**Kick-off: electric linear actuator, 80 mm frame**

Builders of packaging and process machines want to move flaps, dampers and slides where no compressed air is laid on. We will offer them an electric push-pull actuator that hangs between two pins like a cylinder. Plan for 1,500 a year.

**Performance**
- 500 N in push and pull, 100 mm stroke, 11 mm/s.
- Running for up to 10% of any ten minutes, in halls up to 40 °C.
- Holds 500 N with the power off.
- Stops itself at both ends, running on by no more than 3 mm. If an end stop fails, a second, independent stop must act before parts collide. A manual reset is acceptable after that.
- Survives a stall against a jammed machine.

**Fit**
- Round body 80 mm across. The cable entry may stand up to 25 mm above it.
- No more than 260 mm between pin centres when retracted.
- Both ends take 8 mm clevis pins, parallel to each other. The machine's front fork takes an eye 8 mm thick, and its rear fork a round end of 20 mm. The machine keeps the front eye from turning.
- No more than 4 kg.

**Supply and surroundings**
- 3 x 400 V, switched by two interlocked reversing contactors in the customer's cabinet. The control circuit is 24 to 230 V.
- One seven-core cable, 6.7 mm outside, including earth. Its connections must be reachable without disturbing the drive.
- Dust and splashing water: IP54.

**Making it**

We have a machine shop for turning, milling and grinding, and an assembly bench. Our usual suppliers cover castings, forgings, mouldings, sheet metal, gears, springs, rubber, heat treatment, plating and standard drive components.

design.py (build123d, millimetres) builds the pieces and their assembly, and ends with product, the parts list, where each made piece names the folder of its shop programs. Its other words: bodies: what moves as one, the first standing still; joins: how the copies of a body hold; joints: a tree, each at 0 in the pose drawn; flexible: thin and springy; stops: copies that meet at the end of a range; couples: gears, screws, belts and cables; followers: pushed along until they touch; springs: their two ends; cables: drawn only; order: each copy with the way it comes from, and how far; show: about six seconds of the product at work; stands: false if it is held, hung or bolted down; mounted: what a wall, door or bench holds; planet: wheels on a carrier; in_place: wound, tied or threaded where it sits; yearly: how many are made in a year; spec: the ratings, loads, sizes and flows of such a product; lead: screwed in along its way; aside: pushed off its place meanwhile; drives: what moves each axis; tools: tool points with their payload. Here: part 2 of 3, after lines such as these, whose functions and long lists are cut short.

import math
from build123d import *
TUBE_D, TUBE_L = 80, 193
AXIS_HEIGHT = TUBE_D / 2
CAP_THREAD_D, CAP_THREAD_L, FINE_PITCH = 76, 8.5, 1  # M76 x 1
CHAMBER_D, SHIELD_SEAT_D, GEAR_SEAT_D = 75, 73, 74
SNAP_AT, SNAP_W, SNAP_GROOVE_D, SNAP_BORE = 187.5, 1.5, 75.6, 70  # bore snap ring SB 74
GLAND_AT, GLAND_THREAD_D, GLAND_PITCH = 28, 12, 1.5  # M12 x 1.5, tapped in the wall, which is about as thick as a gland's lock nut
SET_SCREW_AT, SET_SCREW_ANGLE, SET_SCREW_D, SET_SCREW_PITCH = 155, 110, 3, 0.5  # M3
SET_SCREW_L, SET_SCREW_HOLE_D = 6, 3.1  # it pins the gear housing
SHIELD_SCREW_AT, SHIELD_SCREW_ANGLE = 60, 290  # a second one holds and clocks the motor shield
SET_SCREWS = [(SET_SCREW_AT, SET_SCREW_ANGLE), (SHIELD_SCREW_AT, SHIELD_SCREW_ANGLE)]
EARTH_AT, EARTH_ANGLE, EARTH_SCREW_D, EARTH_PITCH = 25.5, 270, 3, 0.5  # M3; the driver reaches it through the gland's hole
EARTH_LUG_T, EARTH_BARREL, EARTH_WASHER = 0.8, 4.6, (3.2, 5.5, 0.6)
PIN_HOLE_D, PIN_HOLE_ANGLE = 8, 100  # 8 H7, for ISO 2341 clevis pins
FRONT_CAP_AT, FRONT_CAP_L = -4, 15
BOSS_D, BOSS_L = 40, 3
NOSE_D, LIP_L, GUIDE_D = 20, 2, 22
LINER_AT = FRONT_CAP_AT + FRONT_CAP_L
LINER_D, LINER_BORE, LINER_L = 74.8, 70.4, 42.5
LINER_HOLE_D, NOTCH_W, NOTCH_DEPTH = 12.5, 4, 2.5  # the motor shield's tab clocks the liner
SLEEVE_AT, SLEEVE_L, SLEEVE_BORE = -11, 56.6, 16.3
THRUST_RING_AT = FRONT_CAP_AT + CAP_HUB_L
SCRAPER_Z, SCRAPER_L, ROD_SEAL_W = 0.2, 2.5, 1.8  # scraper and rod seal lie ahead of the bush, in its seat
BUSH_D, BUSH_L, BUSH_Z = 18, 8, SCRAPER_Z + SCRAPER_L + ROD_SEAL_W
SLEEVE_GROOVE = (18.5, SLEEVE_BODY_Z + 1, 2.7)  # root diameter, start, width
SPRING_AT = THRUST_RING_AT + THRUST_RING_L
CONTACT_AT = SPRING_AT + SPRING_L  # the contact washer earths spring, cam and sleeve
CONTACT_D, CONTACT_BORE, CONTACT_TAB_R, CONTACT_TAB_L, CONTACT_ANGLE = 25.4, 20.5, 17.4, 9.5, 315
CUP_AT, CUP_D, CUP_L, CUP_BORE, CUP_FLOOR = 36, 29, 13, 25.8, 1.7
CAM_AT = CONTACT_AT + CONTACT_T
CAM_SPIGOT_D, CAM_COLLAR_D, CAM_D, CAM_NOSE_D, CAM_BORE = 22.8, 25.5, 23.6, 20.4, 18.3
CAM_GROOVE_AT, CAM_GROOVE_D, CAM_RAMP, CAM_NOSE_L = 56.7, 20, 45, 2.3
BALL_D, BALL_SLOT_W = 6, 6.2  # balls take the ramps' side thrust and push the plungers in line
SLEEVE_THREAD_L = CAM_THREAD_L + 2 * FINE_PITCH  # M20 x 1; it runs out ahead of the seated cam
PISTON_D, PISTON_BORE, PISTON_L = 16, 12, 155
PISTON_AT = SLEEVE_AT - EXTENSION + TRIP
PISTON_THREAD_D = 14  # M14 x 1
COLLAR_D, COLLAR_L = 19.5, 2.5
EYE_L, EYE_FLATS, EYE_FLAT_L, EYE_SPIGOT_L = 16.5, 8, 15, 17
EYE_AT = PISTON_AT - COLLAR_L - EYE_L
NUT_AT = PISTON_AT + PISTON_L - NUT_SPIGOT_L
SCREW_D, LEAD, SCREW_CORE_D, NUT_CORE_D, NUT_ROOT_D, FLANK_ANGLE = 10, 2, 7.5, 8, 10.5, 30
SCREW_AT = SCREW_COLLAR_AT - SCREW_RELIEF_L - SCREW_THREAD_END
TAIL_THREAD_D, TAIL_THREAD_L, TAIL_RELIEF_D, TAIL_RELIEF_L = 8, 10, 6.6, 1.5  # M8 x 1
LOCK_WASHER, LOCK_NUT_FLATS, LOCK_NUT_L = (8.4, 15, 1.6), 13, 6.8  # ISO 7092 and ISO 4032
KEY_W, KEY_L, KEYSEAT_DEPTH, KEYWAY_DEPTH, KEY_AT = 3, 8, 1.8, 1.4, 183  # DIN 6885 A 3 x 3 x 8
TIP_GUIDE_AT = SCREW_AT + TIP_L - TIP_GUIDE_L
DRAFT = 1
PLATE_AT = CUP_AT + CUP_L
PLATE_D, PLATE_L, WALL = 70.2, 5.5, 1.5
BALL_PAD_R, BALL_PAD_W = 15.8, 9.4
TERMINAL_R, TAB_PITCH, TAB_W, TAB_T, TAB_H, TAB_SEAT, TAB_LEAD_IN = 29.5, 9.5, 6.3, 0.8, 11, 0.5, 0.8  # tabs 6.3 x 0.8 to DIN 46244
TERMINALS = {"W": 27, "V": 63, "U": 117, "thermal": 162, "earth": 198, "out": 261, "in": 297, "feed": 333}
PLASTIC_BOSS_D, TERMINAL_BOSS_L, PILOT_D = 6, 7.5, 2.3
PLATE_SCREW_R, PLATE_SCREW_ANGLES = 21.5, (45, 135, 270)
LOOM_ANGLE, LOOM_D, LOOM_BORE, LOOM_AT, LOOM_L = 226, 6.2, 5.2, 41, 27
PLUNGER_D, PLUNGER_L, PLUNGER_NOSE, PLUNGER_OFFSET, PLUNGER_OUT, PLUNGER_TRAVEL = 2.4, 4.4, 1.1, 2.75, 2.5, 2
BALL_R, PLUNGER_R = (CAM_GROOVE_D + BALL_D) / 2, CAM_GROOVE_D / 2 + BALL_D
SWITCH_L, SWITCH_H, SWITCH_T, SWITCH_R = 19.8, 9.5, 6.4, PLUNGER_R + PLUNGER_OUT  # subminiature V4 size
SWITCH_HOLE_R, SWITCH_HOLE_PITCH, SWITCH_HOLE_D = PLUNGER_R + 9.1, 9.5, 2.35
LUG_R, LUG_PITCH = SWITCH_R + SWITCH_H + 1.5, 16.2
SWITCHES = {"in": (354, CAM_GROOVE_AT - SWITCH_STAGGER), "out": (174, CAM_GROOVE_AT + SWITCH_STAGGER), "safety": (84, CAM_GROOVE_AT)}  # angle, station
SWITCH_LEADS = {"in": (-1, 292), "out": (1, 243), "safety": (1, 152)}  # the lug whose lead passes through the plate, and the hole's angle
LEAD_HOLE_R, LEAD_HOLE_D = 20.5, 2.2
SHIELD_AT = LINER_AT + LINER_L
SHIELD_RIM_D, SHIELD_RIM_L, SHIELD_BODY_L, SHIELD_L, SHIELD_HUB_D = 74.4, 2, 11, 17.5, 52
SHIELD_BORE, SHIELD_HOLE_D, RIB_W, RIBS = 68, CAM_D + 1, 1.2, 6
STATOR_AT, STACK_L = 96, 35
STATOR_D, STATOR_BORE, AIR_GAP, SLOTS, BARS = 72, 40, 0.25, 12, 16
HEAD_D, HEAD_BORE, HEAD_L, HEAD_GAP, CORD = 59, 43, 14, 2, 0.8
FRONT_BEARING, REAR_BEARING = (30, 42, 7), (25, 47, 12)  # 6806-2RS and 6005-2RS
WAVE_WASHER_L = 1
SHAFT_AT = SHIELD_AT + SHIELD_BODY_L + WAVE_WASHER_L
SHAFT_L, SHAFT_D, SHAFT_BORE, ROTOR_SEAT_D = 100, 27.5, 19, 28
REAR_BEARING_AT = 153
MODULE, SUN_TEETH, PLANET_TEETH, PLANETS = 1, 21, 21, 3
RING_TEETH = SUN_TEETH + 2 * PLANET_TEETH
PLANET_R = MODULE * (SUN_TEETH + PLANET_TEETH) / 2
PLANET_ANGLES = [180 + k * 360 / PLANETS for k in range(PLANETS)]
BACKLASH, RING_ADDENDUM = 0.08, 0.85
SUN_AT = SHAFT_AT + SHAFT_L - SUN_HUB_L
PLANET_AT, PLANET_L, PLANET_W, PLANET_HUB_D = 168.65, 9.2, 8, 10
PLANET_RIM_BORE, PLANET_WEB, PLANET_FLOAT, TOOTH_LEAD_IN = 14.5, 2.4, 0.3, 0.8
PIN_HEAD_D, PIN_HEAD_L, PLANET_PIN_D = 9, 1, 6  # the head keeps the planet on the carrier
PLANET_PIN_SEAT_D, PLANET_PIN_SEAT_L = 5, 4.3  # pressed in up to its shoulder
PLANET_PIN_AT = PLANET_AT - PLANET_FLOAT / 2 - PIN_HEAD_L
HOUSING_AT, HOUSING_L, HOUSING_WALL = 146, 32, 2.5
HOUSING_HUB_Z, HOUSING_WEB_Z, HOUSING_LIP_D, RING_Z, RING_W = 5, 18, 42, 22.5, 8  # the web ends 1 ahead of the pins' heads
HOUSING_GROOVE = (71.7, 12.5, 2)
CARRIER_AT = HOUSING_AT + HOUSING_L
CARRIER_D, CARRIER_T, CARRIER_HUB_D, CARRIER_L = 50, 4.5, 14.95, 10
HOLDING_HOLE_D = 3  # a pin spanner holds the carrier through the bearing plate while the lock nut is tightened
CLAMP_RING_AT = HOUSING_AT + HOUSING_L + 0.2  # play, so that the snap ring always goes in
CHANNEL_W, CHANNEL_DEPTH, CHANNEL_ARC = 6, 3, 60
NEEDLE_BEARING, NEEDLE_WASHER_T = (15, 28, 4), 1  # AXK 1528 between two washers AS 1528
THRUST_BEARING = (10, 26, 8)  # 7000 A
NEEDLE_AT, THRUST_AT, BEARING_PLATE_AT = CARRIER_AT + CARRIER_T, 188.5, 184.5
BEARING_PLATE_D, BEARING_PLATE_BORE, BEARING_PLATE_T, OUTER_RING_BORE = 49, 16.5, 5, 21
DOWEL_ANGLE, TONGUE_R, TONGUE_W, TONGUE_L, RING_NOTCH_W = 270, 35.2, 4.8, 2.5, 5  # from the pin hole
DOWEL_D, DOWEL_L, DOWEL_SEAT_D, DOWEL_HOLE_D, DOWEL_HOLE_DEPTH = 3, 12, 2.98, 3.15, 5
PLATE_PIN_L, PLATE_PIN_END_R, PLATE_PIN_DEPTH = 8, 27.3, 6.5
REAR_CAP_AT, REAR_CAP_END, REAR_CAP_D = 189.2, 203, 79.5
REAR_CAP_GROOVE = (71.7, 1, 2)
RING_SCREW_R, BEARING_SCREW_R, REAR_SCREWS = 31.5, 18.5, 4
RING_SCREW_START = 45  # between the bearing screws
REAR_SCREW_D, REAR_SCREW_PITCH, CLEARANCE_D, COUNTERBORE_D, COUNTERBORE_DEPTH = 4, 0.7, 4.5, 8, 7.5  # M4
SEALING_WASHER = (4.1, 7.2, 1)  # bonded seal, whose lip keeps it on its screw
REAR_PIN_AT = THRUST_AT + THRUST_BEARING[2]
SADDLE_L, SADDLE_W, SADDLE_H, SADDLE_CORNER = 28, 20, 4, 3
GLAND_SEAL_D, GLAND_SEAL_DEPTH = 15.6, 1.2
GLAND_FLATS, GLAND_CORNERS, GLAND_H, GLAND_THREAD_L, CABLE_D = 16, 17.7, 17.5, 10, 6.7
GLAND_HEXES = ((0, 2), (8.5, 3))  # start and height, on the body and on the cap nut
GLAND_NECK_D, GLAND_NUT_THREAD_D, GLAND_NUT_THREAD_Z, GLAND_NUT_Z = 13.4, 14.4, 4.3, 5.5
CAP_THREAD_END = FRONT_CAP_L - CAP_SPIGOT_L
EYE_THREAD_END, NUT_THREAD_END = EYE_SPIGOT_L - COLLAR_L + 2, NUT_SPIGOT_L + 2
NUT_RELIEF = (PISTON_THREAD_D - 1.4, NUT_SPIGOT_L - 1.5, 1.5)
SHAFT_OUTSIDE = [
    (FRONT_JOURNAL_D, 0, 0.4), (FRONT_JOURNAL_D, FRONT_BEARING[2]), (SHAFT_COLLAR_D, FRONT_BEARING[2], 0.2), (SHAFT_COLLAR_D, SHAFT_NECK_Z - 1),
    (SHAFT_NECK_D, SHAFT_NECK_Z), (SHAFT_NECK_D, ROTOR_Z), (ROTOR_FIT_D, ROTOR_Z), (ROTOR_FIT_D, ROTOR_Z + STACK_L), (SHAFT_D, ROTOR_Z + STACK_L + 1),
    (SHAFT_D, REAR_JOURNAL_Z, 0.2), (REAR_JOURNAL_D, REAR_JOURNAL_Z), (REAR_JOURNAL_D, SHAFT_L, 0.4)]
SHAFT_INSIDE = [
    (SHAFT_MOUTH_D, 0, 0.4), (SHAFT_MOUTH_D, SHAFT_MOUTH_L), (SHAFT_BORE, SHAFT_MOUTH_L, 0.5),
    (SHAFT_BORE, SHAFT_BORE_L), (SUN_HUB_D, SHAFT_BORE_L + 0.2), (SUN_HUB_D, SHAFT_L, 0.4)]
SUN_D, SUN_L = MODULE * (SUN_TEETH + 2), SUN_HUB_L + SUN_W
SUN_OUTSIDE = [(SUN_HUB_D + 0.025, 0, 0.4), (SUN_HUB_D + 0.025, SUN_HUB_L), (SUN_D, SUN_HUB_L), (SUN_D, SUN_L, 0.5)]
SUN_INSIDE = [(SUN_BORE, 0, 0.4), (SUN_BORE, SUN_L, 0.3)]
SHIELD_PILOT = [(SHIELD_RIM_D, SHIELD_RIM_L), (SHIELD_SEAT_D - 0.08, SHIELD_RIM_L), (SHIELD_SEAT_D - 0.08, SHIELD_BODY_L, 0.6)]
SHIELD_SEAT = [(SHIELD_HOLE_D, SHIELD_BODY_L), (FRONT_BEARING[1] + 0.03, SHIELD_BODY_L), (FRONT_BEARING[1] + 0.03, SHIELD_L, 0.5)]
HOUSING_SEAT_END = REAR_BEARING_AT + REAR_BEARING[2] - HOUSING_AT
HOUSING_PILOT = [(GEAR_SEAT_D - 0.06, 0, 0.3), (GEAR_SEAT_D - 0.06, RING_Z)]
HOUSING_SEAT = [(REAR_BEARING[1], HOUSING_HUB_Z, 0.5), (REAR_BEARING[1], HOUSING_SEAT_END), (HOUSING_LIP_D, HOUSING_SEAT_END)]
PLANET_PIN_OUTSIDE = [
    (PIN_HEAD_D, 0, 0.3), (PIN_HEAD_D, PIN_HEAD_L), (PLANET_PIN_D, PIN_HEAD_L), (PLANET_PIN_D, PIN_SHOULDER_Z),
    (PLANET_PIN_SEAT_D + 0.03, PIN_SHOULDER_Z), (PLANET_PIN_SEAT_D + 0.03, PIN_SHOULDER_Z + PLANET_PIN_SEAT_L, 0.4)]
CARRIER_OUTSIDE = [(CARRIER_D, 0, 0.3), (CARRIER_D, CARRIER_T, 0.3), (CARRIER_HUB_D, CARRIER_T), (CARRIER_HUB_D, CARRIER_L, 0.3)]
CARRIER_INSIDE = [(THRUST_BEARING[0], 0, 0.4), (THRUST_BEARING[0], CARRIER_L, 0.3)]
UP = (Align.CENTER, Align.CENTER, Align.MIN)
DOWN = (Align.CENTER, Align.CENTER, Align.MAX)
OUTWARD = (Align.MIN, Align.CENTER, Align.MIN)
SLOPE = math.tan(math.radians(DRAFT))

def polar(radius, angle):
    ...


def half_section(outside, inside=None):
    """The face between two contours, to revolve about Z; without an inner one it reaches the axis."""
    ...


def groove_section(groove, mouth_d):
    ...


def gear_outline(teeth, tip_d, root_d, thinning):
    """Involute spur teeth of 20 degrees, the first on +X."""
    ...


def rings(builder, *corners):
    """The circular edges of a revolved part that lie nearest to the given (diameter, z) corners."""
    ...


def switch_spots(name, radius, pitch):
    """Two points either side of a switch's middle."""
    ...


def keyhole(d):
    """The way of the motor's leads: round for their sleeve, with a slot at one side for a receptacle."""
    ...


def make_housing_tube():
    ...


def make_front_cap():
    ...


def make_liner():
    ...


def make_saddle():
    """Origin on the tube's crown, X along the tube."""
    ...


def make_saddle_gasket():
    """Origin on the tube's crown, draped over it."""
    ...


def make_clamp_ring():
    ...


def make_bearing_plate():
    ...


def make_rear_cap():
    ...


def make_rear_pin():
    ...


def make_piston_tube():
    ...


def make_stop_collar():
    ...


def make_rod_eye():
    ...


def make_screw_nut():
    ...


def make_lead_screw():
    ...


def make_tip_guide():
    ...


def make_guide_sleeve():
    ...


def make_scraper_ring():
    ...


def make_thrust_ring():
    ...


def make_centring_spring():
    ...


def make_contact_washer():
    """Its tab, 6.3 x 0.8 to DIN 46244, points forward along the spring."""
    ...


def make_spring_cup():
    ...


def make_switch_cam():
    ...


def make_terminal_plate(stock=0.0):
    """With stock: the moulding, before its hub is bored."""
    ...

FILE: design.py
def make_motor_shield(stock=0.0):
    """With stock: the moulding, before its pilot and bearing seat are turned and its side is drilled."""
    floor, hub_l = SHIELD_BODY_L - WALL, SHIELD_L - SHIELD_BODY_L
    recess_l, seat_d, pilot_d = PLATE_AT + PLATE_L - SHIELD_AT, FRONT_BEARING[1], SHIELD_PILOT[1][0]
    pilot = [(pilot_d + 2.5 * stock, SHIELD_RIM_L), (pilot_d + stock, SHIELD_BODY_L)] if stock else SHIELD_PILOT[1:]
    seat = [(seat_d - 2 * stock, SHIELD_BODY_L), (seat_d - stock, SHIELD_L)] if stock else SHIELD_SEAT[1:]
    outside = [(SHIELD_RIM_D, 0), SHIELD_PILOT[0], *pilot]
    inside = [(PLATE_D + 0.2, 0, 0.3), (PLATE_D + 0.2, recess_l), (SHIELD_BORE, recess_l), (SHIELD_BORE - 2 * SLOPE * floor, floor),
              (SHIELD_HOLE_D, floor), (SHIELD_HOLE_D, SHIELD_BODY_L)]
    hub_bore, seat_wall_d = SHIELD_HUB_D - 2 * WALL, seat_d + 2 * WALL + 0.4
    with BuildPart() as shield:
        revolve(half_section(outside, inside), Axis.Z)
        # hub: an outer ring and the bearing seat, tied by ribs
        revolve(half_section([(SHIELD_HUB_D, SHIELD_BODY_L), (SHIELD_HUB_D - 2 * SLOPE * hub_l, SHIELD_L, 0.4)],
                             [(hub_bore, SHIELD_BODY_L), (hub_bore + 2 * SLOPE * hub_l, SHIELD_L)]), Axis.Z)
        revolve(half_section([(seat_wall_d + 2 * SLOPE * hub_l, SHIELD_BODY_L), (seat_wall_d, SHIELD_L)], seat), Axis.Z)
        fillet(rings(shield, inside[3], *((d, SHIELD_BODY_L) for d in (SHIELD_HUB_D, hub_bore, seat_wall_d))), 0.5)
        with Locations((0, (SHIELD_RIM_D + LINER_BORE) / 4 + 0.05)):
            Box(NOTCH_W - 0.3, 1.4, NOTCH_DEPTH - 0.5, align=DOWN)
        with BuildSketch(Plane.XY.offset(SHIELD_BODY_L)):
            with PolarLocations((seat_d + SHIELD_HUB_D) / 4, RIBS):
                Rectangle((SHIELD_HUB_D - seat_d) / 2 - WALL, RIB_W)
        extrude(amount=hub_l - 1, taper=DRAFT)
        # bosses for the terminal plate, posts that hold the switches on their pegs, and ribs that close the balls' slots
        boss_top = PLATE_AT + WALL - SHIELD_AT
        with Locations(*((*polar(PLATE_SCREW_R, angle), boss_top) for angle in PLATE_SCREW_ANGLES)):
            Cone(PLASTIC_BOSS_D / 2 - 0.2, PLASTIC_BOSS_D / 2, floor - boss_top, align=UP)
            Cone(PILOT_D / 2 + 0.05, PILOT_D / 2 - 0.15, floor - boss_top, align=UP, mode=Mode.SUBTRACT)
        for name, (angle, station) in SWITCHES.items():
            top = station + SWITCH_T / 2 - SHIELD_AT
            if floor - top > WALL:
                with Locations(*((*spot, top) for spot in switch_spots(name, SWITCH_HOLE_R, SWITCH_HOLE_PITCH))):
                    Cone(1.6, 1.7, floor - top, align=UP)
                with BuildSketch(Plane.XY.offset(floor).rotated((0, 0, angle))):
                    with Locations((SHIELD_HOLE_D / 2 + 0.1, 0)):
                        Rectangle(BALL_PAD_R - SHIELD_HOLE_D / 2, 2, align=(Align.MIN, Align.CENTER))
                extrude(amount=station + BALL_SLOT_W / 2 - SHIELD_AT - floor, taper=DRAFT)
        extrude(keyhole(LOOM_D + 0.2), SHIELD_L, mode=Mode.SUBTRACT)
        if not stock:
            with Locations(Plane((*polar(TUBE_D / 2, SHIELD_SCREW_ANGLE), SHIELD_SCREW_AT - SHIELD_AT), z_dir=polar(1, SHIELD_SCREW_ANGLE))):
                Cylinder(SET_SCREW_HOLE_D / 2, SET_SCREW_L + 1, align=DOWN, mode=Mode.SUBTRACT)
    return shield.part


# ---------------------------------------------------------------- rotor shaft and planetary stage


def make_rotor_shaft():
    with BuildPart() as shaft:
        revolve(half_section(SHAFT_OUTSIDE, SHAFT_INSIDE), Axis.Z)
    return shaft.part


def make_sun_gear():
    with BuildPart() as sun:
        revolve(half_section(SUN_OUTSIDE, SUN_INSIDE), Axis.Z)
        extrude(gear_outline(SUN_TEETH, SUN_D + 0.2, SUN_D - 4.5 * MODULE, BACKLASH), SUN_L, dir=(0, 0, 1), mode=Mode.INTERSECT)
    return sun.part


def make_planet():
    tip_d, pocket, bore = MODULE * (PLANET_TEETH + 2), (PLANET_W - PLANET_WEB) / 2, PLANET_PIN_D + 0.2
    with BuildPart() as planet:
        revolve(half_section([(tip_d + 0.2, 0, TOOTH_LEAD_IN), (tip_d + 0.2, PLANET_W)]), Axis.Z)
        extrude(gear_outline(PLANET_TEETH, tip_d, tip_d - 4.5 * MODULE, BACKLASH), PLANET_W, dir=(0, 0, 1), mode=Mode.INTERSECT)
        for face, web, hub_end in ((0, pocket, 0), (PLANET_W, PLANET_W - pocket, PLANET_L)):
            revolve(half_section([(PLANET_RIM_BORE, face), (PLANET_RIM_BORE - 0.2, web)]), Axis.Z, mode=Mode.SUBTRACT)
            revolve(half_section([(PLANET_HUB_D, hub_end), (PLANET_HUB_D + 0.2, web)]), Axis.Z)
            fillet(rings(planet, (PLANET_RIM_BORE, web), (PLANET_HUB_D, web)), 0.6)
        revolve(half_section([(bore + 0.8, 0), (bore, 0.4), (bore, PLANET_L - 0.3), (bore + 0.6, PLANET_L)]), Axis.Z, mode=Mode.SUBTRACT)
    return planet.part


def make_planet_pin():
    with BuildPart() as pin:
        revolve(half_section(PLANET_PIN_OUTSIDE), Axis.Z)
    return pin.part


def make_gear_housing(stock=0.0):
    """With stock: the moulding, before its pilot, groove and bearing seat are turned."""
    pilot_d, skirt_bore, seat_d = HOUSING_PILOT[0][0], GEAR_SEAT_D - 2 * HOUSING_WALL, REAR_BEARING[1]
    ring_d, web_end = MODULE * RING_TEETH, HOUSING_WEB_Z + HOUSING_WALL
    ring_tip_d, ring_root_d, hub_d = ring_d - 2 * RING_ADDENDUM, ring_d + 2.5 * MODULE, seat_d + 2 * HOUSING_WALL
    pilot = [(pilot_d + stock, 0), (pilot_d + 3 * stock, RING_Z)] if stock else HOUSING_PILOT
    seat = [(seat_d - stock, HOUSING_HUB_Z), (seat_d - 3 * stock, HOUSING_SEAT_END), HOUSING_SEAT[-1]] if stock else HOUSING_SEAT
    outside = [*pilot, (pilot_d - 0.1, RING_Z), (pilot_d - 0.4, HOUSING_L, 0.3)]
    inside = [(skirt_bore + 0.6, 0), (skirt_bore, HOUSING_WEB_Z), (hub_d + 0.4, HOUSING_WEB_Z), (hub_d, HOUSING_HUB_Z), *seat,
              (HOUSING_LIP_D, web_end), (ring_tip_d - 2, web_end), (ring_tip_d - 1, RING_Z), (ring_tip_d - 1, RING_Z + RING_W, TOOTH_LEAD_IN + 0.5),
              (ring_root_d + 0.4, RING_Z + RING_W), (ring_root_d + 1.5, HOUSING_L)]
    with BuildPart() as housing:
        revolve(half_section(outside, inside), Axis.Z)
        fillet(rings(housing, inside[1], inside[2], inside[8]), 0.8)
        extrude(Pos(0, 0, RING_Z) * gear_outline(RING_TEETH, ring_root_d, ring_tip_d, -BACKLASH), RING_W, dir=(0, 0, 1), mode=Mode.SUBTRACT)
        with BuildSketch(Plane.XY.offset(HOUSING_WEB_Z)):
            with PolarLocations((hub_d + skirt_bore) / 4, RIBS, 30):
                Rectangle((skirt_bore - hub_d) / 2 + 1.6, RIB_W + 0.4)
        extrude(amount=-9, taper=DRAFT)
        with BuildSketch(Plane.XY.offset(HOUSING_L)):
            with PolarLocations(TONGUE_R, 1, PIN_HOLE_ANGLE + DOWEL_ANGLE):
                RectangleRounded(2, TONGUE_W, 0.6)
        extrude(amount=TONGUE_L, taper=3 * DRAFT)
        if not stock:
            revolve(groove_section(HOUSING_GROOVE, TUBE_D), Axis.Z, mode=Mode.SUBTRACT)
            with Locations(Plane((*polar(TUBE_D / 2, SET_SCREW_ANGLE), SET_SCREW_AT - HOUSING_AT), z_dir=polar(1, SET_SCREW_ANGLE))):
                Cylinder(SET_SCREW_HOLE_D / 2, SET_SCREW_L + 1, align=DOWN, mode=Mode.SUBTRACT)
    return housing.part


def make_planet_carrier():
    with BuildPart() as carrier:
        revolve(half_section(CARRIER_OUTSIDE, CARRIER_INSIDE), Axis.Z)
        Box(THRUST_BEARING[0] / 2 + KEYWAY_DEPTH, KEY_W, CARRIER_L, align=OUTWARD, mode=Mode.SUBTRACT)
        with Locations(*(polar(PLANET_R, angle) for angle in PLANET_ANGLES)):
            Hole(PLANET_PIN_SEAT_D / 2)
            Cone(PLANET_PIN_SEAT_D / 2 + 0.2, PLANET_PIN_SEAT_D / 2 - 0.2, 0.4, align=UP, mode=Mode.SUBTRACT)
        with PolarLocations(BEARING_SCREW_R, 2, 90):
            Hole(HOLDING_HOLE_D / 2)
    return carrier.part


# ---------------------------------------------------------------- bought: frameless motor

SLOT_CORNERS = [(21.2, -3), (28, -4.8), (28, 4.8), (21.2, 3)]
BAR_R, BAR_D = 17.5, 3


def make_stator_stack():
    with BuildPart() as stack:
        with BuildSketch():
            Circle(STATOR_D / 2)
            Circle(STATOR_BORE / 2, mode=Mode.SUBTRACT)
            with PolarLocations(0, SLOTS):
                Polygon(*SLOT_CORNERS, align=None, mode=Mode.SUBTRACT)
            with PolarLocations(STATOR_BORE / 2, SLOTS):
                Rectangle(4, 2, mode=Mode.SUBTRACT)
        extrude(amount=STACK_L)
        chamfer(stack.edges().filter_by(GeomType.CIRCLE).group_by(SortBy.RADIUS)[-1], 0.2)
    return stack.part


def make_stator_winding():
    """Origin in the front face of the stack."""
    with BuildPart() as winding:
        with BuildSketch(Plane.XZ):
            with Locations(*(((HEAD_D + HEAD_BORE) / 4, z) for z in (-HEAD_GAP - HEAD_L / 2, STACK_L + HEAD_GAP + HEAD_L / 2))):
                RectangleRounded((HEAD_D - HEAD_BORE) / 2, HEAD_L, 3)
        revolve(axis=Axis.Z)
        with BuildSketch(Plane.XY.offset(-HEAD_GAP - 4)):
            with PolarLocations(0, SLOTS):
                Polygon((21.8, -3.1), (28, -4.8), (28, 4.8), (21.8, 3.1), align=None)
        extrude(amount=STACK_L + 2 * HEAD_GAP + 8)
    return winding.part


def make_lacing():
    """Origin in the middle of a winding head; the loops pass between the coils."""
    mean_r, width = (HEAD_D + HEAD_BORE) / 4, (HEAD_D - HEAD_BORE) / 2
    with BuildPart() as lacing:
        for k in range(SLOTS):
            with BuildSketch(Plane.XZ.rotated((0, 0, (k + 0.5) * 360 / SLOTS))):
                with Locations((mean_r, 0)):
                    RectangleRounded(width + 2 * CORD, HEAD_L + 2 * CORD, 3 + CORD)
                    RectangleRounded(width + 0.02, HEAD_L, 3, mode=Mode.SUBTRACT)
            extrude(amount=CORD / 2, both=True)
        revolve(half_section([(HEAD_BORE, 0), (HEAD_BORE, CORD)], [(HEAD_BORE - CORD, 0), (HEAD_BORE - CORD, CORD)]), Axis.Z)
    return lacing.part


def make_rotor_stack():
    with BuildPart() as stack:
        with BuildSketch():
            Circle(STATOR_BORE / 2 - AIR_GAP)
            Circle(ROTOR_SEAT_D / 2, mode=Mode.SUBTRACT)
            with PolarLocations(BAR_R, BARS):
                Circle(BAR_D / 2, mode=Mode.SUBTRACT)
        extrude(amount=STACK_L)
        chamfer(stack.edges().filter_by(GeomType.CIRCLE).group_by(SortBy.RADIUS)[1], 0.4)
    return stack.part


def make_rotor_cage():
    with BuildPart() as cage:
        with PolarLocations(BAR_R, BARS):
            Cylinder(BAR_D / 2, STACK_L, align=UP)
        for z in (-4, STACK_L):
            revolve(half_section([(39, z), (39, z + 4)], [(31, z), (31, z + 4)]), Axis.Z)
    return cage.part


def make_thermal_switch():
    """It lies on the winding head's outside; origin on the motor's axis."""
    with BuildPart() as switch:
        with Locations((HEAD_D / 2 - 1, 0, 0)):
            Box(4.5, 7, 6.5, align=OUTWARD)
        Cylinder(HEAD_D / 2, 6.5, align=UP, mode=Mode.SUBTRACT)
    return switch.part


# ---------------------------------------------------------------- bought: bearings, seals and fasteners


def make_plain_ring(bore, d, length, edge=0.0):
    with BuildPart() as ring:
        with BuildSketch():
            Circle(d / 2)
            Circle(bore / 2, mode=Mode.SUBTRACT)
        extrude(amount=length)
        if edge:
            chamfer(ring.edges().filter_by(GeomType.CIRCLE), edge)
    return ring.part


def make_bearing_rings(bore, d, width):
    # the inner ring, and the outer ring drawn as one with its seals and its row of balls
    shoulder_d, land_d = bore + 0.32 * (d - bore), d - 0.32 * (d - bore)
    pitch_r, ball_r = (bore + d) / 4, 0.14 * (d - bore)
    with BuildPart() as inner:
        revolve(half_section([(shoulder_d, 0), (shoulder_d, width)], [(bore, 0, 0.3), (bore, width, 0.3)]), Axis.Z)
        with Locations((0, 0, width / 2)):
            Torus(pitch_r, ball_r + 0.04, mode=Mode.SUBTRACT)
    with BuildPart() as outer:
        seal = [(land_d, 0), (land_d, 0.2), (shoulder_d + 0.6, 0.2)]
        revolve(half_section([(d, 0, 0.3), (d, width, 0.3)], seal + [(at, width - z) for at, z in seal[::-1]]), Axis.Z)
        with Locations((0, 0, width / 2)):
            Torus(pitch_r, ball_r)
    return inner.part, outer.part


def make_needle_bearing():
    # the turning washer, and the standing one drawn as one with the cage and its needles
    bore, d, width = NEEDLE_BEARING
    cage_l = width - 2 * NEEDLE_WASHER_T
    end = cage_l + NEEDLE_WASHER_T
    with BuildPart() as cage:
        revolve(half_section([(d - 0.4, 0), (d - 0.4, cage_l), (d, cage_l), (d, end)], [(bore + 0.1, 0), (bore + 0.1, end)]), Axis.Z)
    return make_plain_ring(bore, d, NEEDLE_WASHER_T), cage.part


def make_o_ring(bore, cord):
    with BuildPart() as ring:
        Torus((bore + cord) / 2, cord / 2)
    return ring.part


def make_wave_washer():
    """Four waves, drawn 0.1 into the faces it presses."""
    strip, height = 0.3, WAVE_WASHER_L + 0.2
    rise = lambda angle: -0.1 + (height - strip) * (1 + math.cos(math.radians(4 * angle))) / 2
    edges = [Edge.make_spline([Vector(*polar(d / 2, angle), rise(angle)) for angle in range(0, 360, 15)], periodic=True) for d in (37, 41.4)]
    with BuildPart() as washer:
        add(Solid.extrude(Face.make_surface_from_curves(*edges), (0, 0, strip)))
    return washer.part

def make_snap_ring():
    with BuildPart() as ring:
        revolve(half_section([(SNAP_GROOVE_D, 0, 0.15), (SNAP_GROOVE_D, SNAP_W, 0.15)], [(SNAP_BORE, 0), (SNAP_BORE, SNAP_W)]), Axis.Z, 345)
    return ring.part


def make_cap_screw(d, length, head_d, key):
    with BuildPart() as screw:
        revolve(half_section([(d, -length, 0.12 * d), (d, 0), (head_d, 0), (head_d, d, 0.1 * d)]), Axis.Z)
        with BuildSketch(Plane.XY.offset(d)):
            RegularPolygon(key / 2, 6, major_radius=False)
        extrude(amount=-0.55 * d, mode=Mode.SUBTRACT)
    return screw.part


def make_earth_screw():
    with BuildPart() as screw:
        revolve(half_section([(EARTH_SCREW_D, -4, 0.36), (EARTH_SCREW_D, 0), (5.7, 0), (5.7, 0.25), (5.2, 0.65), (2.4, 1.65)]), Axis.Z)
        with BuildSketch(Plane.XY.offset(1.65)):
            RegularPolygon(1, 6, major_radius=False)
        extrude(amount=-1.1, mode=Mode.SUBTRACT)
    return screw.part


def make_tapping_screw(length):
    with BuildPart() as screw:
        revolve(half_section([(0.6, -length), (2.9, 2.3 - length), (2.9, 0), (5.5, 0), (5.5, 1.4), (3.6, 2.4)]), Axis.Z)
        with Locations((0, 0, 2.4)), PolarLocations(0, 2, angular_range=180):
            Box(3, 0.7, 1.4, align=DOWN, mode=Mode.SUBTRACT)
    return screw.part


def make_lock_nut():
    with BuildPart() as nut:
        with BuildSketch():
            RegularPolygon(LOCK_NUT_FLATS / 2, 6, major_radius=False)
        extrude(amount=LOCK_NUT_L)
        crown = [(LOCK_NUT_FLATS, 0), (15.2, 0.8), (15.2, LOCK_NUT_L - 0.8), (LOCK_NUT_FLATS, LOCK_NUT_L)]
        revolve(half_section(crown, [(TAIL_THREAD_D, 0), (TAIL_THREAD_D, LOCK_NUT_L)]), Axis.Z, mode=Mode.INTERSECT)
    return nut.part


def make_key():
    with BuildPart() as key:
        with BuildSketch(Plane.YZ):
            SlotOverall(KEY_L, KEY_W, rotation=90)
        extrude(amount=KEY_W)
    return key.part


def make_dowel(length):
    with BuildPart() as pin:
        revolve(half_section([(DOWEL_D, 0, 0.3), (DOWEL_D, length, 0.3)]), Axis.Z)
    return pin.part


def make_switch_ball():
    with BuildPart() as ball:
        Sphere(BALL_D / 2)
    return ball.part


def make_set_screw():
    with BuildPart() as screw:
        revolve(half_section([(SET_SCREW_D, -SET_SCREW_L, 0.36), (SET_SCREW_D, 0)]), Axis.Z)
        with BuildSketch():
            RegularPolygon(1.5 / 2, 6, major_radius=False)
        extrude(amount=-2, mode=Mode.SUBTRACT)
    return screw.part


# ---------------------------------------------------------------- bought: electrics

RECEPTACLE_L = 15.5
RECEPTACLE_AT = PLATE_AT - 18
TIE_R, TIE_ANGLE, TIE_AT = 23, 175, 14


def make_gland():
    """Origin in the face that bears on the saddle."""
    outside = [(GLAND_THREAD_D, -GLAND_THREAD_L, 0.8), (GLAND_THREAD_D, 0), (GLAND_NECK_D, 0), (GLAND_NECK_D, GLAND_NUT_THREAD_Z - 0.3),
               (GLAND_NUT_THREAD_D, GLAND_NUT_THREAD_Z), (GLAND_NUT_THREAD_D, GLAND_NUT_THREAD_Z + 0.3), (GLAND_NECK_D, GLAND_NUT_THREAD_Z + 0.6),
               (GLAND_NECK_D, GLAND_NUT_Z), (GLAND_FLATS - 0.1, GLAND_NUT_Z, 0.4), (GLAND_FLATS - 0.1, GLAND_H)]
    inside = [(8, -GLAND_THREAD_L, 0.5), (8, 6), (CABLE_D + 0.1, 7), (CABLE_D + 0.1, GLAND_H - 1), (8, GLAND_H - 1), (8, GLAND_H)]
    with BuildPart() as gland:
        revolve(half_section(outside, inside), Axis.Z)
        fillet(gland.edges().filter_by(GeomType.CIRCLE).group_by(Axis.Z)[-1].sort_by(SortBy.RADIUS)[-1], 1.5)
        for z, height in GLAND_HEXES:
            with BuildSketch(Plane.XY.offset(z)):
                RegularPolygon(GLAND_FLATS / 2, 6, major_radius=False)
                Circle(5, mode=Mode.SUBTRACT)
            hexagon = extrude(amount=height, mode=Mode.PRIVATE)
            add(hexagon & revolve(half_section([(GLAND_CORNERS, z, 0.4), (GLAND_CORNERS, z + height, 0.4)]), Axis.Z, mode=Mode.PRIVATE))
    return gland.part


def make_switch_body():
    """Origin on the actuator's axis; the plunger lies on +X and points at it."""
    with BuildPart() as switch:
        with Locations((SWITCH_R + SWITCH_H / 2, PLUNGER_OFFSET)):
            Box(SWITCH_H, SWITCH_L, SWITCH_T)
        fillet(switch.edges().filter_by(Axis.Z), 0.8)
        with Locations(*((LUG_R - 0.5, PLUNGER_OFFSET + side * LUG_PITCH / 2) for side in (-1, 1))):
            Box(3, 2.4, 0.5)
        with Locations(*((SWITCH_HOLE_R, PLUNGER_OFFSET + side * SWITCH_HOLE_PITCH / 2) for side in (-1, 1))):
            Hole(SWITCH_HOLE_D / 2)
        with Locations(Plane((PLUNGER_R, 0, 0), z_dir=(1, 0, 0))):
            Cylinder(PLUNGER_D / 2 + 0.05, PLUNGER_L + PLUNGER_TRAVEL, align=UP, mode=Mode.SUBTRACT)
    return switch.part


def make_switch_plunger():
    """Origin at its tip."""
    with BuildPart() as plunger:
        Cylinder(PLUNGER_D / 2, PLUNGER_L, align=UP)
        fillet(plunger.edges().sort_by(Axis.Z)[0], PLUNGER_NOSE)
    return plunger.part


def make_twin_tab():
    with BuildPart() as tab:
        with BuildSketch(Plane.YZ) as section:
            Rectangle(TAB_PITCH + TAB_T, TAB_H, align=(Align.CENTER, Align.MIN))
            fillet(section.vertices().group_by(Axis.Y)[0], 1.4)
            with Locations((0, TAB_T)):
                RectangleRounded(TAB_PITCH - TAB_T, 2 * TAB_H, 0.6, align=(Align.CENTER, Align.MIN), mode=Mode.SUBTRACT)
        extrude(amount=TAB_W / 2, both=True)
        chamfer(tab.edges().filter_by(Axis.Y).group_by(Axis.Z)[-1], TAB_LEAD_IN)
        Hole(1.6)
    return tab.part


def make_receptacle():
    """Origin in the mouth of the crimp barrel; the rolled springs face +Y."""
    with BuildPart() as receptacle:
        with BuildSketch(Plane.XY.offset(RECEPTACLE_L - 8)):
            with Locations((0, 0.6)):
                RectangleRounded(7.4, 2.8, 1)
            Rectangle(TAB_W, TAB_T - 0.04, mode=Mode.SUBTRACT)
            with Locations((0, 1.5)):
                Rectangle(1.2, 3, mode=Mode.SUBTRACT)
            with Locations((-2, 1), (2, 1)):
                SlotOverall(2, 0.8, mode=Mode.SUBTRACT)
        extrude(amount=8)
        with BuildSketch(Plane.XZ.offset(0.4)):
            Polygon((-1.2, 4), (1.2, 4), (2.8, 7), (2.8, 8), (-2.8, 8), (-2.8, 7), align=None)
        extrude(amount=0.4)
        Cylinder(1.5, 5, align=UP)
        Cylinder(0.85, 3, align=UP, mode=Mode.SUBTRACT)
    return receptacle.part


def make_earth_lug():
    """Its barrel stands up beside the screw."""
    with BuildPart() as lug:
        with BuildSketch():
            Circle(2.7)
            Rectangle(2.6, EARTH_BARREL + 1.2, align=(Align.CENTER, Align.MIN))
            Circle(1.6, mode=Mode.SUBTRACT)
        extrude(amount=EARTH_LUG_T)
        with Locations((0, EARTH_BARREL)):
            Cylinder(1.3, 6, align=UP)
        with Locations((0, EARTH_BARREL, 6)):
            Hole(0.85, 3)
    return lug.part


def make_cable_tie():
    with BuildPart() as tie:
        with BuildSketch():
            Circle(3.1)
            with Locations((0, -4.3)):
                RectangleRounded(4.4, 3.6, 0.5)
            Circle(2.3, mode=Mode.SUBTRACT)
        extrude(amount=1.25, both=True)
    return tie.part


# ---------------------------------------------------------------- places


def on_axis(station, angle=0):
    return Location(Plane((station, 0, AXIS_HEIGHT), x_dir=(0, 1, 0), z_dir=(1, 0, 0))) * Rot(0, 0, angle)


def off_axis(station, angle, radius):
    return on_axis(station, angle) * Pos(radius, 0)


def spot(radius, angle, station):
    y, z = polar(radius, angle)
    return [station, y, AXIS_HEIGHT + z]


def outward(angle):
    return [0, *polar(1, angle)]


def plunger_tip(angle, station):
    return off_axis(station, angle, PLUNGER_R) * RADIAL


def in_groove(station, groove):
    return on_axis(station + groove[1] + groove[2] / 2)


FORWARD, RADIAL = Rot(180, 0, 0), Rot(0, 90, 0)  # turn a piece's Z toward the rod, or away from the axis
NUT_PHASE = (NUT_AT - SCREW_AT + LEAD / 2) % LEAD / LEAD * 360
COUNTERBORES_AT = REAR_CAP_END - COUNTERBORE_DEPTH
RING_SCREWS, BEARING_SCREWS = ([off_axis(COUNTERBORES_AT, PIN_HOLE_ANGLE + start + k * 360 / REAR_SCREWS, radius) for k in range(REAR_SCREWS)]
                               for radius, start in ((RING_SCREW_R, RING_SCREW_START), (BEARING_SCREW_R, 0)))
PLATE_PIN_SEAT = off_axis(BEARING_PLATE_AT + BEARING_PLATE_T / 2, PIN_HOLE_ANGLE + RING_SCREW_START, PLATE_PIN_END_R - PLATE_PIN_L) * RADIAL
ON_WASHER = Pos(0, 0, SEALING_WASHER[2])
HEAD_STATIONS = (STATOR_AT - HEAD_GAP - HEAD_L / 2, STATOR_AT + STACK_L + HEAD_GAP + HEAD_L / 2)
THERMAL_ANGLE, THERMAL_AT = 240, HEAD_STATIONS[0] - 4
EARTH_WASHER_SEAT = off_axis(EARTH_AT, EARTH_ANGLE, math.sqrt(CHAMBER_D ** 2 - EARTH_WASHER[1] ** 2) / 2) * Rot(0, -90, 0)
EARTH_LUG_SEAT = EARTH_WASHER_SEAT * Pos(0, 0, EARTH_WASHER[2])
CONTACT_RECEPTACLE = off_axis(CONTACT_AT - RECEPTACLE_L - 2, CONTACT_ANGLE, CONTACT_TAB_R) * Rot(0, 0, -90)
LIMIT_SWITCHES = [SWITCHES["in"], SWITCHES["out"]]

if __name__ == "__main__":
    front_inner, front_outer = make_bearing_rings(*FRONT_BEARING)
    rear_inner, rear_outer = make_bearing_rings(*REAR_BEARING)
    thrust_inner, thrust_outer = make_bearing_rings(*THRUST_BEARING)
    needle_washer, needle_cage = make_needle_bearing()
    ball, set_screw = make_switch_ball(), make_set_screw()
    planet, planet_pin, lacing, housing_seal = make_planet(), make_planet_pin(), make_lacing(), make_o_ring(71, 1.5)
    switch, plunger, twin_tab, receptacle = make_switch_body(), make_switch_plunger(), make_twin_tab(), make_receptacle()
    ring_screw, bearing_screw, sealing_washer = make_cap_screw(4, 16, 7, 3), make_cap_screw(4, 12, 7, 3), make_plain_ring(*SEALING_WASHER)
    terminal_screw, plate_screw = make_tapping_screw(6.5), make_tapping_screw(9.5)

    assembly = Compound(children=[
        on_axis(0) * make_housing_tube(),  # Housing tube-1
        on_axis(FRONT_CAP_AT) * make_front_cap(),  # Front cap-1
        on_axis(LINER_AT) * make_liner(),  # Liner-1
        on_axis(LINER_AT + 0.6) * make_o_ring(72, 1.5),  # Cap seal-1
        EARTH_WASHER_SEAT * make_plain_ring(*EARTH_WASHER),  # Earth washer-1
        EARTH_LUG_SEAT * make_earth_lug(),  # Earth lug-1
        EARTH_LUG_SEAT * Pos(0, 0, EARTH_LUG_T) * make_earth_screw(),  # Earth screw-1
        *[off_axis(station, angle, TUBE_D / 2 - 0.1) * RADIAL * set_screw for station, angle in SET_SCREWS],  # Set screw
        Pos(GLAND_AT, 0, TUBE_D) * make_saddle(),  # Saddle-1
        Pos(GLAND_AT, 0, TUBE_D) * make_saddle_gasket(),  # Saddle gasket-1
        Pos(GLAND_AT, 0, TUBE_D + SADDLE_H - GLAND_SEAL_DEPTH / 2) * make_o_ring(GLAND_THREAD_D, 1.5),  # Gland seal-1
        Pos(GLAND_AT, 0, TUBE_D + SADDLE_H) * make_gland(),  # Cable gland-1
        on_axis(CLAMP_RING_AT, PIN_HOLE_ANGLE) * make_clamp_ring(),  # Clamp ring-1
        on_axis(SNAP_AT) * make_snap_ring(),  # Snap ring-1
        on_axis(REAR_CAP_AT, PIN_HOLE_ANGLE) * make_rear_cap(),  # Rear cap-1
        on_axis(REAR_PIN_AT, PIN_HOLE_ANGLE) * make_rear_pin(),  # Rear pin-1
        on_axis(BEARING_PLATE_AT, PIN_HOLE_ANGLE) * make_bearing_plate(),  # Bearing plate-1
        PLATE_PIN_SEAT * make_dowel(PLATE_PIN_L),  # Plate pin-1
        off_axis(CLAMP_RING_AT + CHANNEL_DEPTH, PIN_HOLE_ANGLE + DOWEL_ANGLE, RING_SCREW_R) * make_dowel(DOWEL_L),  # Cap dowel-1
        *[place * sealing_washer for place in RING_SCREWS + BEARING_SCREWS],  # Sealing washer
        *[place * ON_WASHER * ring_screw for place in RING_SCREWS],  # Ring screw
        *[place * ON_WASHER * bearing_screw for place in BEARING_SCREWS],  # Bearing screw
        in_groove(HOUSING_AT, HOUSING_GROOVE) * housing_seal,  # Housing seal-1
        in_groove(REAR_CAP_AT, REAR_CAP_GROOVE) * housing_seal,  # Housing seal-2

        on_axis(STATOR_AT) * make_stator_stack(),  # Stator stack-1
        on_axis(STATOR_AT) * make_stator_winding(),  # Stator winding-1
        *[on_axis(station) * lacing for station in HEAD_STATIONS],  # Lacing
        on_axis(THERMAL_AT, THERMAL_ANGLE) * make_thermal_switch(),  # Thermal switch-1
        on_axis(STATOR_AT) * make_rotor_stack(),  # Rotor stack-1
        on_axis(STATOR_AT) * make_rotor_cage(),  # Rotor cage-1
        on_axis(SHAFT_AT) * make_rotor_shaft(),  # Rotor shaft-1
        on_axis(SHIELD_AT) * make_motor_shield(),  # Motor shield-1
        on_axis(SHAFT_AT - WAVE_WASHER_L) * make_wave_washer(),  # Wave washer-1
        on_axis(SHAFT_AT) * front_inner,  # Front bearing inner-1
        on_axis(SHAFT_AT) * front_outer,  # Front bearing outer-1
        on_axis(REAR_BEARING_AT) * rear_inner,  # Rear bearing inner-1
        on_axis(REAR_BEARING_AT) * rear_outer,  # Rear bearing outer-1

        on_axis(SUN_AT) * make_sun_gear(),  # Sun gear-1
        on_axis(HOUSING_AT) * make_gear_housing(),  # Gear housing-1
        *[on_axis(PLANET_AT) * Pos(*polar(PLANET_R, angle)) * planet for angle in PLANET_ANGLES],  # Planet
        *[off_axis(PLANET_PIN_AT, angle, PLANET_R) * planet_pin for angle in PLANET_ANGLES],  # Planet pin
        on_axis(CARRIER_AT) * make_planet_carrier(),  # Planet carrier-1
        off_axis(KEY_AT, 0, SCREW_D / 2 - KEYSEAT_DEPTH) * make_key(),  # Key-1
        on_axis(NEEDLE_AT) * needle_washer,  # Needle bearing washer-1
        on_axis(NEEDLE_AT + NEEDLE_WASHER_T) * needle_cage,  # Needle bearing cage-1
        on_axis(THRUST_AT) * thrust_inner,  # Thrust bearing inner-1
        on_axis(THRUST_AT) * thrust_outer,  # Thrust bearing outer-1
        on_axis(REAR_PIN_AT) * make_plain_ring(*LOCK_WASHER),  # Nut washer-1
        on_axis(REAR_PIN_AT + LOCK_WASHER[2]) * make_lock_nut(),  # Lock nut-1

        on_axis(SCREW_AT) * make_lead_screw(),  # Lead screw-1
        on_axis(TIP_GUIDE_AT) * make_tip_guide(),  # Tip guide-1
        on_axis(TIP_GUIDE_AT) * FORWARD * make_cap_screw(3, 8, 5.5, 2.5),  # Tip screw-1
        on_axis(NUT_AT, NUT_PHASE) * make_screw_nut(),  # Screw nut-1
        on_axis(PISTON_AT) * make_piston_tube(),  # Piston tube-1
        on_axis(PISTON_AT - COLLAR_L) * make_stop_collar(),  # Stop collar-1
        on_axis(EYE_AT, PIN_HOLE_ANGLE) * make_rod_eye(),  # Rod eye-1

        on_axis(SLEEVE_AT) * make_guide_sleeve(),  # Guide sleeve-1
        on_axis(SLEEVE_AT + SCRAPER_Z) * make_scraper_ring(),  # Scraper ring-1
        on_axis(SLEEVE_AT + BUSH_Z) * make_plain_ring(PISTON_D + 0.02, BUSH_D + 0.05, BUSH_L, 0.3),  # Guide bush-1
        in_groove(SLEEVE_AT, SLEEVE_GROOVE) * make_o_ring(18, 2),  # Sleeve seal-1
        on_axis(SLEEVE_AT + BUSH_Z - ROD_SEAL_W / 2) * make_o_ring(15.5, 1.3),  # Rod seal-1
        on_axis(THRUST_RING_AT) * make_thrust_ring(),  # Thrust ring-1
        on_axis(SPRING_AT) * make_centring_spring(),  # Centring spring-1
        on_axis(CONTACT_AT, CONTACT_ANGLE) * make_contact_washer(),  # Contact washer-1
        on_axis(CUP_AT, CONTACT_ANGLE) * make_spring_cup(),  # Spring cup-1
        on_axis(CAM_AT) * make_switch_cam(),  # Switch cam-1

        on_axis(PLATE_AT) * make_terminal_plate(),  # Terminal plate-1
        *[off_axis(PLATE_AT, angle, PLATE_SCREW_R) * FORWARD * plate_screw for angle in PLATE_SCREW_ANGLES],  # Plate screw
        *[off_axis(station, angle, BALL_R) * ball for angle, station in SWITCHES.values()],  # Switch ball
        *[on_axis(station, angle) * switch for angle, station in LIMIT_SWITCHES],  # Limit switch
        *[plunger_tip(angle, station) * plunger for angle, station in LIMIT_SWITCHES],  # Switch plunger
        on_axis(*SWITCHES["safety"][::-1]) * switch,  # Safety switch-1
        plunger_tip(*SWITCHES["safety"]) * plunger,  # Safety plunger-1
        *[off_axis(PLATE_AT + TAB_SEAT, angle, TERMINAL_R) * FORWARD * twin_tab for angle in TERMINALS.values()],  # Twin tab
        *[off_axis(PLATE_AT + TAB_SEAT - TAB_T, angle, TERMINAL_R) * FORWARD * terminal_screw for angle in TERMINALS.values()],  # Terminal screw
        *[off_axis(RECEPTACLE_AT, angle, TERMINAL_R) * Rot(0, 0, turn) * Pos(0, TAB_PITCH / 2) * receptacle
          for angle in TERMINALS.values() for turn in (180, 0)],  # Receptacle
        CONTACT_RECEPTACLE * receptacle,  # Receptacle-17
        off_axis(LOOM_AT, LOOM_ANGLE, TERMINAL_R) * make_plain_ring(LOOM_BORE, LOOM_D + 0.1, LOOM_L),  # Lead sleeve-1
        off_axis(TIE_AT, TIE_ANGLE, TIE_R) * Rot(90, 0, 0) * make_cable_tie(),  # Cable tie-1
    ])

# ---------------------------------------------------------------- wiring: an end of a run is (point, heading)

WIRE_D, SWITCH_WIRE_D, WIRE_PITCH, LEAD_IN = 1.5, 1.2, 1.65, 8
GREEN_YELLOW = "#8cc63c"


def end_at(place, heading):
    return place.position, (place * Pos(heading)).position - place.position


def coil(angle):
    return end_at(off_axis(STATOR_AT - HEAD_GAP - HEAD_L, angle, (HEAD_D + HEAD_BORE) / 4 + 0.5), (0, 0, -1))


def cut_out(side):
    return end_at(off_axis(THERMAL_AT, THERMAL_ANGLE, HEAD_D / 2 + 2) * Pos(0, 2 * side), (0, 0, -1))


def earth_stud(side):
    return end_at(EARTH_LUG_SEAT * Pos(0.5 * side, EARTH_BARREL, 6), (0.3 * side, 0, 1))


def loom(place, station=LOOM_AT - 1):
    return end_at(off_axis(station, LOOM_ANGLE, TERMINAL_R) * Pos(*polar(WIRE_PITCH, 72 * place)), (0, 0, -1))


def tie(place):
    return end_at(off_axis(TIE_AT, TIE_ANGLE, TIE_R) * Rot(90, 0, 0) * Pos(*polar(1.4, -72 * place)), (0, 0, 1))


def core(place):
    return end_at(Pos(GLAND_AT, 0, TUBE_D + SADDLE_H - GLAND_THREAD_L) * Pos(*polar(WIRE_PITCH * (place < 6), 60 * place)), (0, 0, -1))


def tab(name, side):
    return end_at(off_axis(RECEPTACLE_AT, TERMINALS[name], TERMINAL_R) * Pos(0, side * TAB_PITCH / 2), (0, 0, 1))


def lug(name, side, heading):
    angle, station = SWITCHES[name]
    return end_at(off_axis(station, angle, LUG_R) * Pos(0, PLUNGER_OFFSET + side * LUG_PITCH / 2), Vector(heading).normalized())


def lead_hole(name):
    return end_at(off_axis(PLATE_AT + WALL / 2, SWITCH_LEADS[name][1], LEAD_HOLE_R), (0, 0, -1))


def curve(start, ways, end):
    """A smooth run, drawn toward its ways: (radius, angle, station)."""
    lead = LEAD_IN if ways else (end[0] - start[0]).length / 3
    run = Edge.make_bezier(start[0], start[0] + start[1] * lead, *(spot(*way) for way in ways), end[0] - end[1] * lead, end[0])
    count = math.ceil(run.length / 4)
    return [(run @ (k / count), run % (k / count)) for k in range(count + 1)]


def wire(colour, points, d=WIRE_D, on_cup=0):
    bodies = ["housing"] * (len(points) - on_cup) + ["spring cup"] * on_cup
    return {"d": d, "finish": f"{colour} plastic", "through": [[body, list(point), list(heading)] for body, (point, heading) in zip(bodies, points)]}


def motor_lead(colour, start, place, terminal, to_tie, to_tab):
    """Through the black sleeve, and in a loop by the cable tie to a tab: pulled straight, it stands 30 or more out of the tube."""
    points = curve(start, [], loom(place, LOOM_AT + LOOM_L)) + curve(loom(place), to_tie, tie(place))
    return wire(colour, points + curve(tie(place), to_tab, tab(*terminal))[1:])


def supply_core(colour, place, terminal, ways):
    return wire(colour, curve(core(place), ways, tab(*terminal)))


def switch_lead(colour, name, heading, terminal, to_hole, to_tab):
    points = curve(lug(name, SWITCH_LEADS[name][0], heading), to_hole, lead_hole(name))
    return wire(colour, points + curve(lead_hole(name), to_tab, tab(*terminal))[1:], SWITCH_WIRE_D)


def jumper(start_heading, ways, name, side, heading):
    return wire("red", curve(lug("safety", -1, start_heading), ways, lug(name, side, heading)), SWITCH_WIRE_D)


def bonding_lead(ways):
    """Its loop hangs free, and follows the contact washer."""
    points = curve(earth_stud(1), ways, end_at(CONTACT_RECEPTACLE, (0, 0, 1)))
    return wire(GREEN_YELLOW, points[:2] + points[-4:], on_cup=4)


# Rails: 3 x 400 V from a motor circuit breaker and two interlocked reversing contactors in the user's cabinet, 0.25 A running, 0.9 A starting;
# a control circuit of 24 to 230 V, 0.5 A, through the user's 2 A fuse and emergency stop. All wires are insulated for 500 V;
# the switches' leads are 0.25 mm2 and bear 3 A, the others 0.5 mm2 and 6 A.
# Motor: cores 1 to 3 -> tabs U, V, W -> winding, star point inside.
# Earth: core -> tab -> its own screw in the tube -> stator and both caps; and from that screw -> contact washer, which the spring presses
# on the cam going out, and which reaches the sleeve through spring and thrust ring going in. Their mating faces are left bare.
# Control: core 4 -> tab feed -> thermal switch -> tab thermal -> safety switch -> both limit switches
# -> tabs in and out -> cores 5 and 6 -> the contactors' coils. Each limit switch stops only its own direction.
# The safety switch stops both; the eye is then unpinned, and the piston wound back by hand.
CABLES = [
    wire("grey", [end_at(Pos(GLAND_AT, 0, TUBE_D + SADDLE_H + GLAND_H), (0, 0, -1)), core(6)], CABLE_D),
    supply_core("brown", 2, ("U", -1), [(21, 59, 19), (24, 130, 14)]),
    supply_core("black", 4, ("V", 1), [(27, 119, 19), (20, 57, 11)]),
    supply_core("grey", 5, ("W", 1), [(18, 94, 24), (25, 58, 24), (19, 57, 20)]),
    supply_core(GREEN_YELLOW, 1, ("earth", -1), [(16, 95, 35), (25, 135, 26), (19, 170, 17)]),
    supply_core("red", 0, ("feed", 1), [(25, 88, 42), (21, 32, 31), (21, 4, 14)]),
    supply_core("blue", 6, ("in", 1), [(11, 90, 24), (39, 22, 31), (37, 343, 15), (28, 313, 14)]),
    supply_core("white", 3, ("out", -1), [(17, 101, 23), (36, 149, 24), (30, 209, 20), (19, 243, 16)]),
    motor_lead("#8f7aa8", coil(217), 4, ("U", 1), [(27, 213, 26), (27, 210, 23)], [(22, 166, 15), (33, 122, 6)]),
    motor_lead("grey", coil(230), 2, ("V", -1), [(26, 218, 25), (23, 208, 18)], [(23, 120, 13), (24, 75, 14), (23, 58, 20)]),
    motor_lead("black", coil(223), 3, ("W", -1), [(24, 213, 27), (26, 214, 23)], [(25, 117, 20), (32, 63, 15), (22, 20, 14)]),
    motor_lead("red", cut_out(1), 1, ("feed", -1), [(28, 225, 26), (24, 204, 14)], [(32, 112, 13), (39, 53, 13), (26, 349, 13)]),
    motor_lead("#1f9468", cut_out(-1), 0, ("thermal", 1), [(32, 223, 24), (30, 206, 15)], [(26, 133, 9), (43, 146, 21), (36, 163, 23)]),
    switch_lead("red", "safety", (0, 2, 1), ("thermal", -1), [(30, 134, 61), (26, 142, 60)], [(19, 152, 46), (10, 150, 20)]),
    switch_lead("blue", "in", (0, 0, 1), ("in", -1), [(26, 329, 65), (21, 312, 62)], [(12, 294, 28), (20, 291, 21)]),
    switch_lead("white", "out", (0, 1, 0), ("out", 1), [(27, 223, 63)], [(21, 245, 52), (19, 227, 17)]),
    jumper((0, -2, 1), [(29, 52, 59), (32, 43, 63)], "in", 1, (0, -1, -2)),
    jumper((0, 1, 1), [(33, 101, 63), (33, 138, 61)], "out", -1, (0, 1, 0)),
    wire(GREEN_YELLOW, curve(earth_stud(-1), [(21, 258, 19), (27, 227, 9)], tab("earth", 1))),
    bonding_lead([(21, 266, 20), (19, 273, 11)]),
]

# ---------------------------------------------------------------- product


def copies(name, count):
    return [f"{name}-{k + 1}" for k in range(count)]


def thread(male, d, pitch, start, end):
    return {"male": male, "d": d, "pitch": pitch, "from": [0, 0, start], "to": [0, 0, end]}


def wall_thread(d, pitch, station, angle):
    return {"male": False, "d": d, "pitch": pitch, "from": [*polar(TUBE_D / 2, angle), station], "to": [*polar(GEAR_SEAT_D / 2, angle), station]}


def bearing(name, bought, **grams):
    return {f"{name} {part}": {"bought": bought, "material": "bearing steel 100Cr6", "finish": "steel", "grams": mass} for part, mass in grams.items()}


def made(name, material, finish, **more):
    return {name: {"folder": name.lower().replace(" ", "_"), "material": material, "finish": finish, **more}}


# Four poles, as there is no brake: the rotor runs down on its bearings' contact seals and on the centring spring.
MOTOR = "frameless 4-pole induction motor 72 x 40 x 35, 3 x 400 V 50 W 0.25 A 1350 rpm, S3 15%, class B"
MOTOR_RPM, MOTOR_NMM, SEAL_DRAG_NMM = 1350, 354, 120
RATED_N = 500
DRIVE_N, PEAK_N = 800, 2000  # after the seals' drag, at 92% in the gears and 30% in the screw, the motor gives 810 N, and 2030 N at pull-out
SWITCH = "subminiature snap-action switch, normally closed, 250 V 5 A"
SAFETY_SWITCH = "subminiature snap-action switch with positive opening to IEC 60947-5-1, normally closed, 250 V 5 A"
ALONG, FRONT, REAR = [0, 0, AXIS_HEIGHT], [-1, 0, 0], [1, 0, 0]
PLUNGER_LIFT = (CAM_D - CAM_GROOVE_D) / 2
SWITCH_COPIES, PLUNGER_COPIES = [*copies("Limit switch", 2), "Safety switch-1"], [*copies("Switch plunger", 2), "Safety plunger-1"]
BALL_COPIES, TAB_RECEPTACLES = copies("Switch ball", len(SWITCHES)), copies("Receptacle", 2 * len(TERMINALS))
REAR_SCREW_COPIES = copies("Ring screw", REAR_SCREWS) + copies("Bearing screw", REAR_SCREWS)

product = {
    "name": "Coaxial electric linear actuator, 80 mm frame",
    "yearly": 1500,
    "pieces": {
        **made("Housing tube", "structural steel S355", "zinc steel", threads=[
            thread(False, CAP_THREAD_D, FINE_PITCH, 0, CAP_THREAD_L),
            wall_thread(GLAND_THREAD_D, GLAND_PITCH, GLAND_AT, 90), wall_thread(EARTH_SCREW_D, EARTH_PITCH, EARTH_AT, EARTH_ANGLE),
            *[wall_thread(SET_SCREW_D, SET_SCREW_PITCH, *place) for place in SET_SCREWS]]),
        **made("Front cap", "aluminium 6061-T6", "aluminium", threads=[thread(True, CAP_THREAD_D, FINE_PITCH, BOSS_L, CAP_THREAD_END)]),
        **made("Liner", "PA6", "black plastic"),
        **made("Saddle", "PA6-GF30", "black plastic"),
        **made("Saddle gasket", "rubber NBR", "black rubber"),
        **made("Clamp ring", "aluminium 6061-T6", "aluminium"),
        **made("Rear cap", "aluminium 6061-T6", "aluminium"),
        **made("Rear pin", "steel C45", "chrome"),
        **made("Bearing plate", "steel C45", "steel"),
        **made("Rotor shaft", "steel C45", "steel"),
        **made("Motor shield", "PBT-GF30 V0", "#e2e4e6 plastic"),
        **made("Terminal plate", "PBT-GF30 V0", "white plastic"),
        **made("Sun gear", "case-hardening steel 16MnCr5", "steel"),
        **made("Gear housing", "PA6-GF30", "black plastic"),
        **made("Planet", "acetal (POM)", "white plastic"),
        **made("Planet pin", "steel C45", "steel"),
        **made("Planet carrier", "steel C45", "steel"),
        **made("Lead screw", "steel C45", "steel"),
        **made("Tip guide", "acetal (POM)", "white plastic"),
        **made("Screw nut", "phosphor bronze", "bronze", threads=[thread(True, PISTON_THREAD_D, FINE_PITCH, 0, NUT_RELIEF[1])]),
        **made("Piston tube", "steel C45", "chrome", threads=[
            thread(False, PISTON_THREAD_D, FINE_PITCH, 0, EYE_THREAD_END), thread(False, PISTON_THREAD_D, FINE_PITCH, PISTON_L, PISTON_L - NUT_THREAD_END)]),
        **made("Stop collar", "free-cutting steel 11SMnPb30", "chrome"),
        **made("Rod eye", "steel C45", "chrome", threads=[thread(True, PISTON_THREAD_D, FINE_PITCH, EYE_L + COLLAR_L, EYE_L + EYE_SPIGOT_L)]),
        **made("Guide sleeve", "aluminium 6061-T6", "aluminium", threads=[thread(True, NOSE_D, FINE_PITCH, SLEEVE_L - SLEEVE_THREAD_L, SLEEVE_L)]),
        **made("Scraper ring", "brass C360", "brass"),
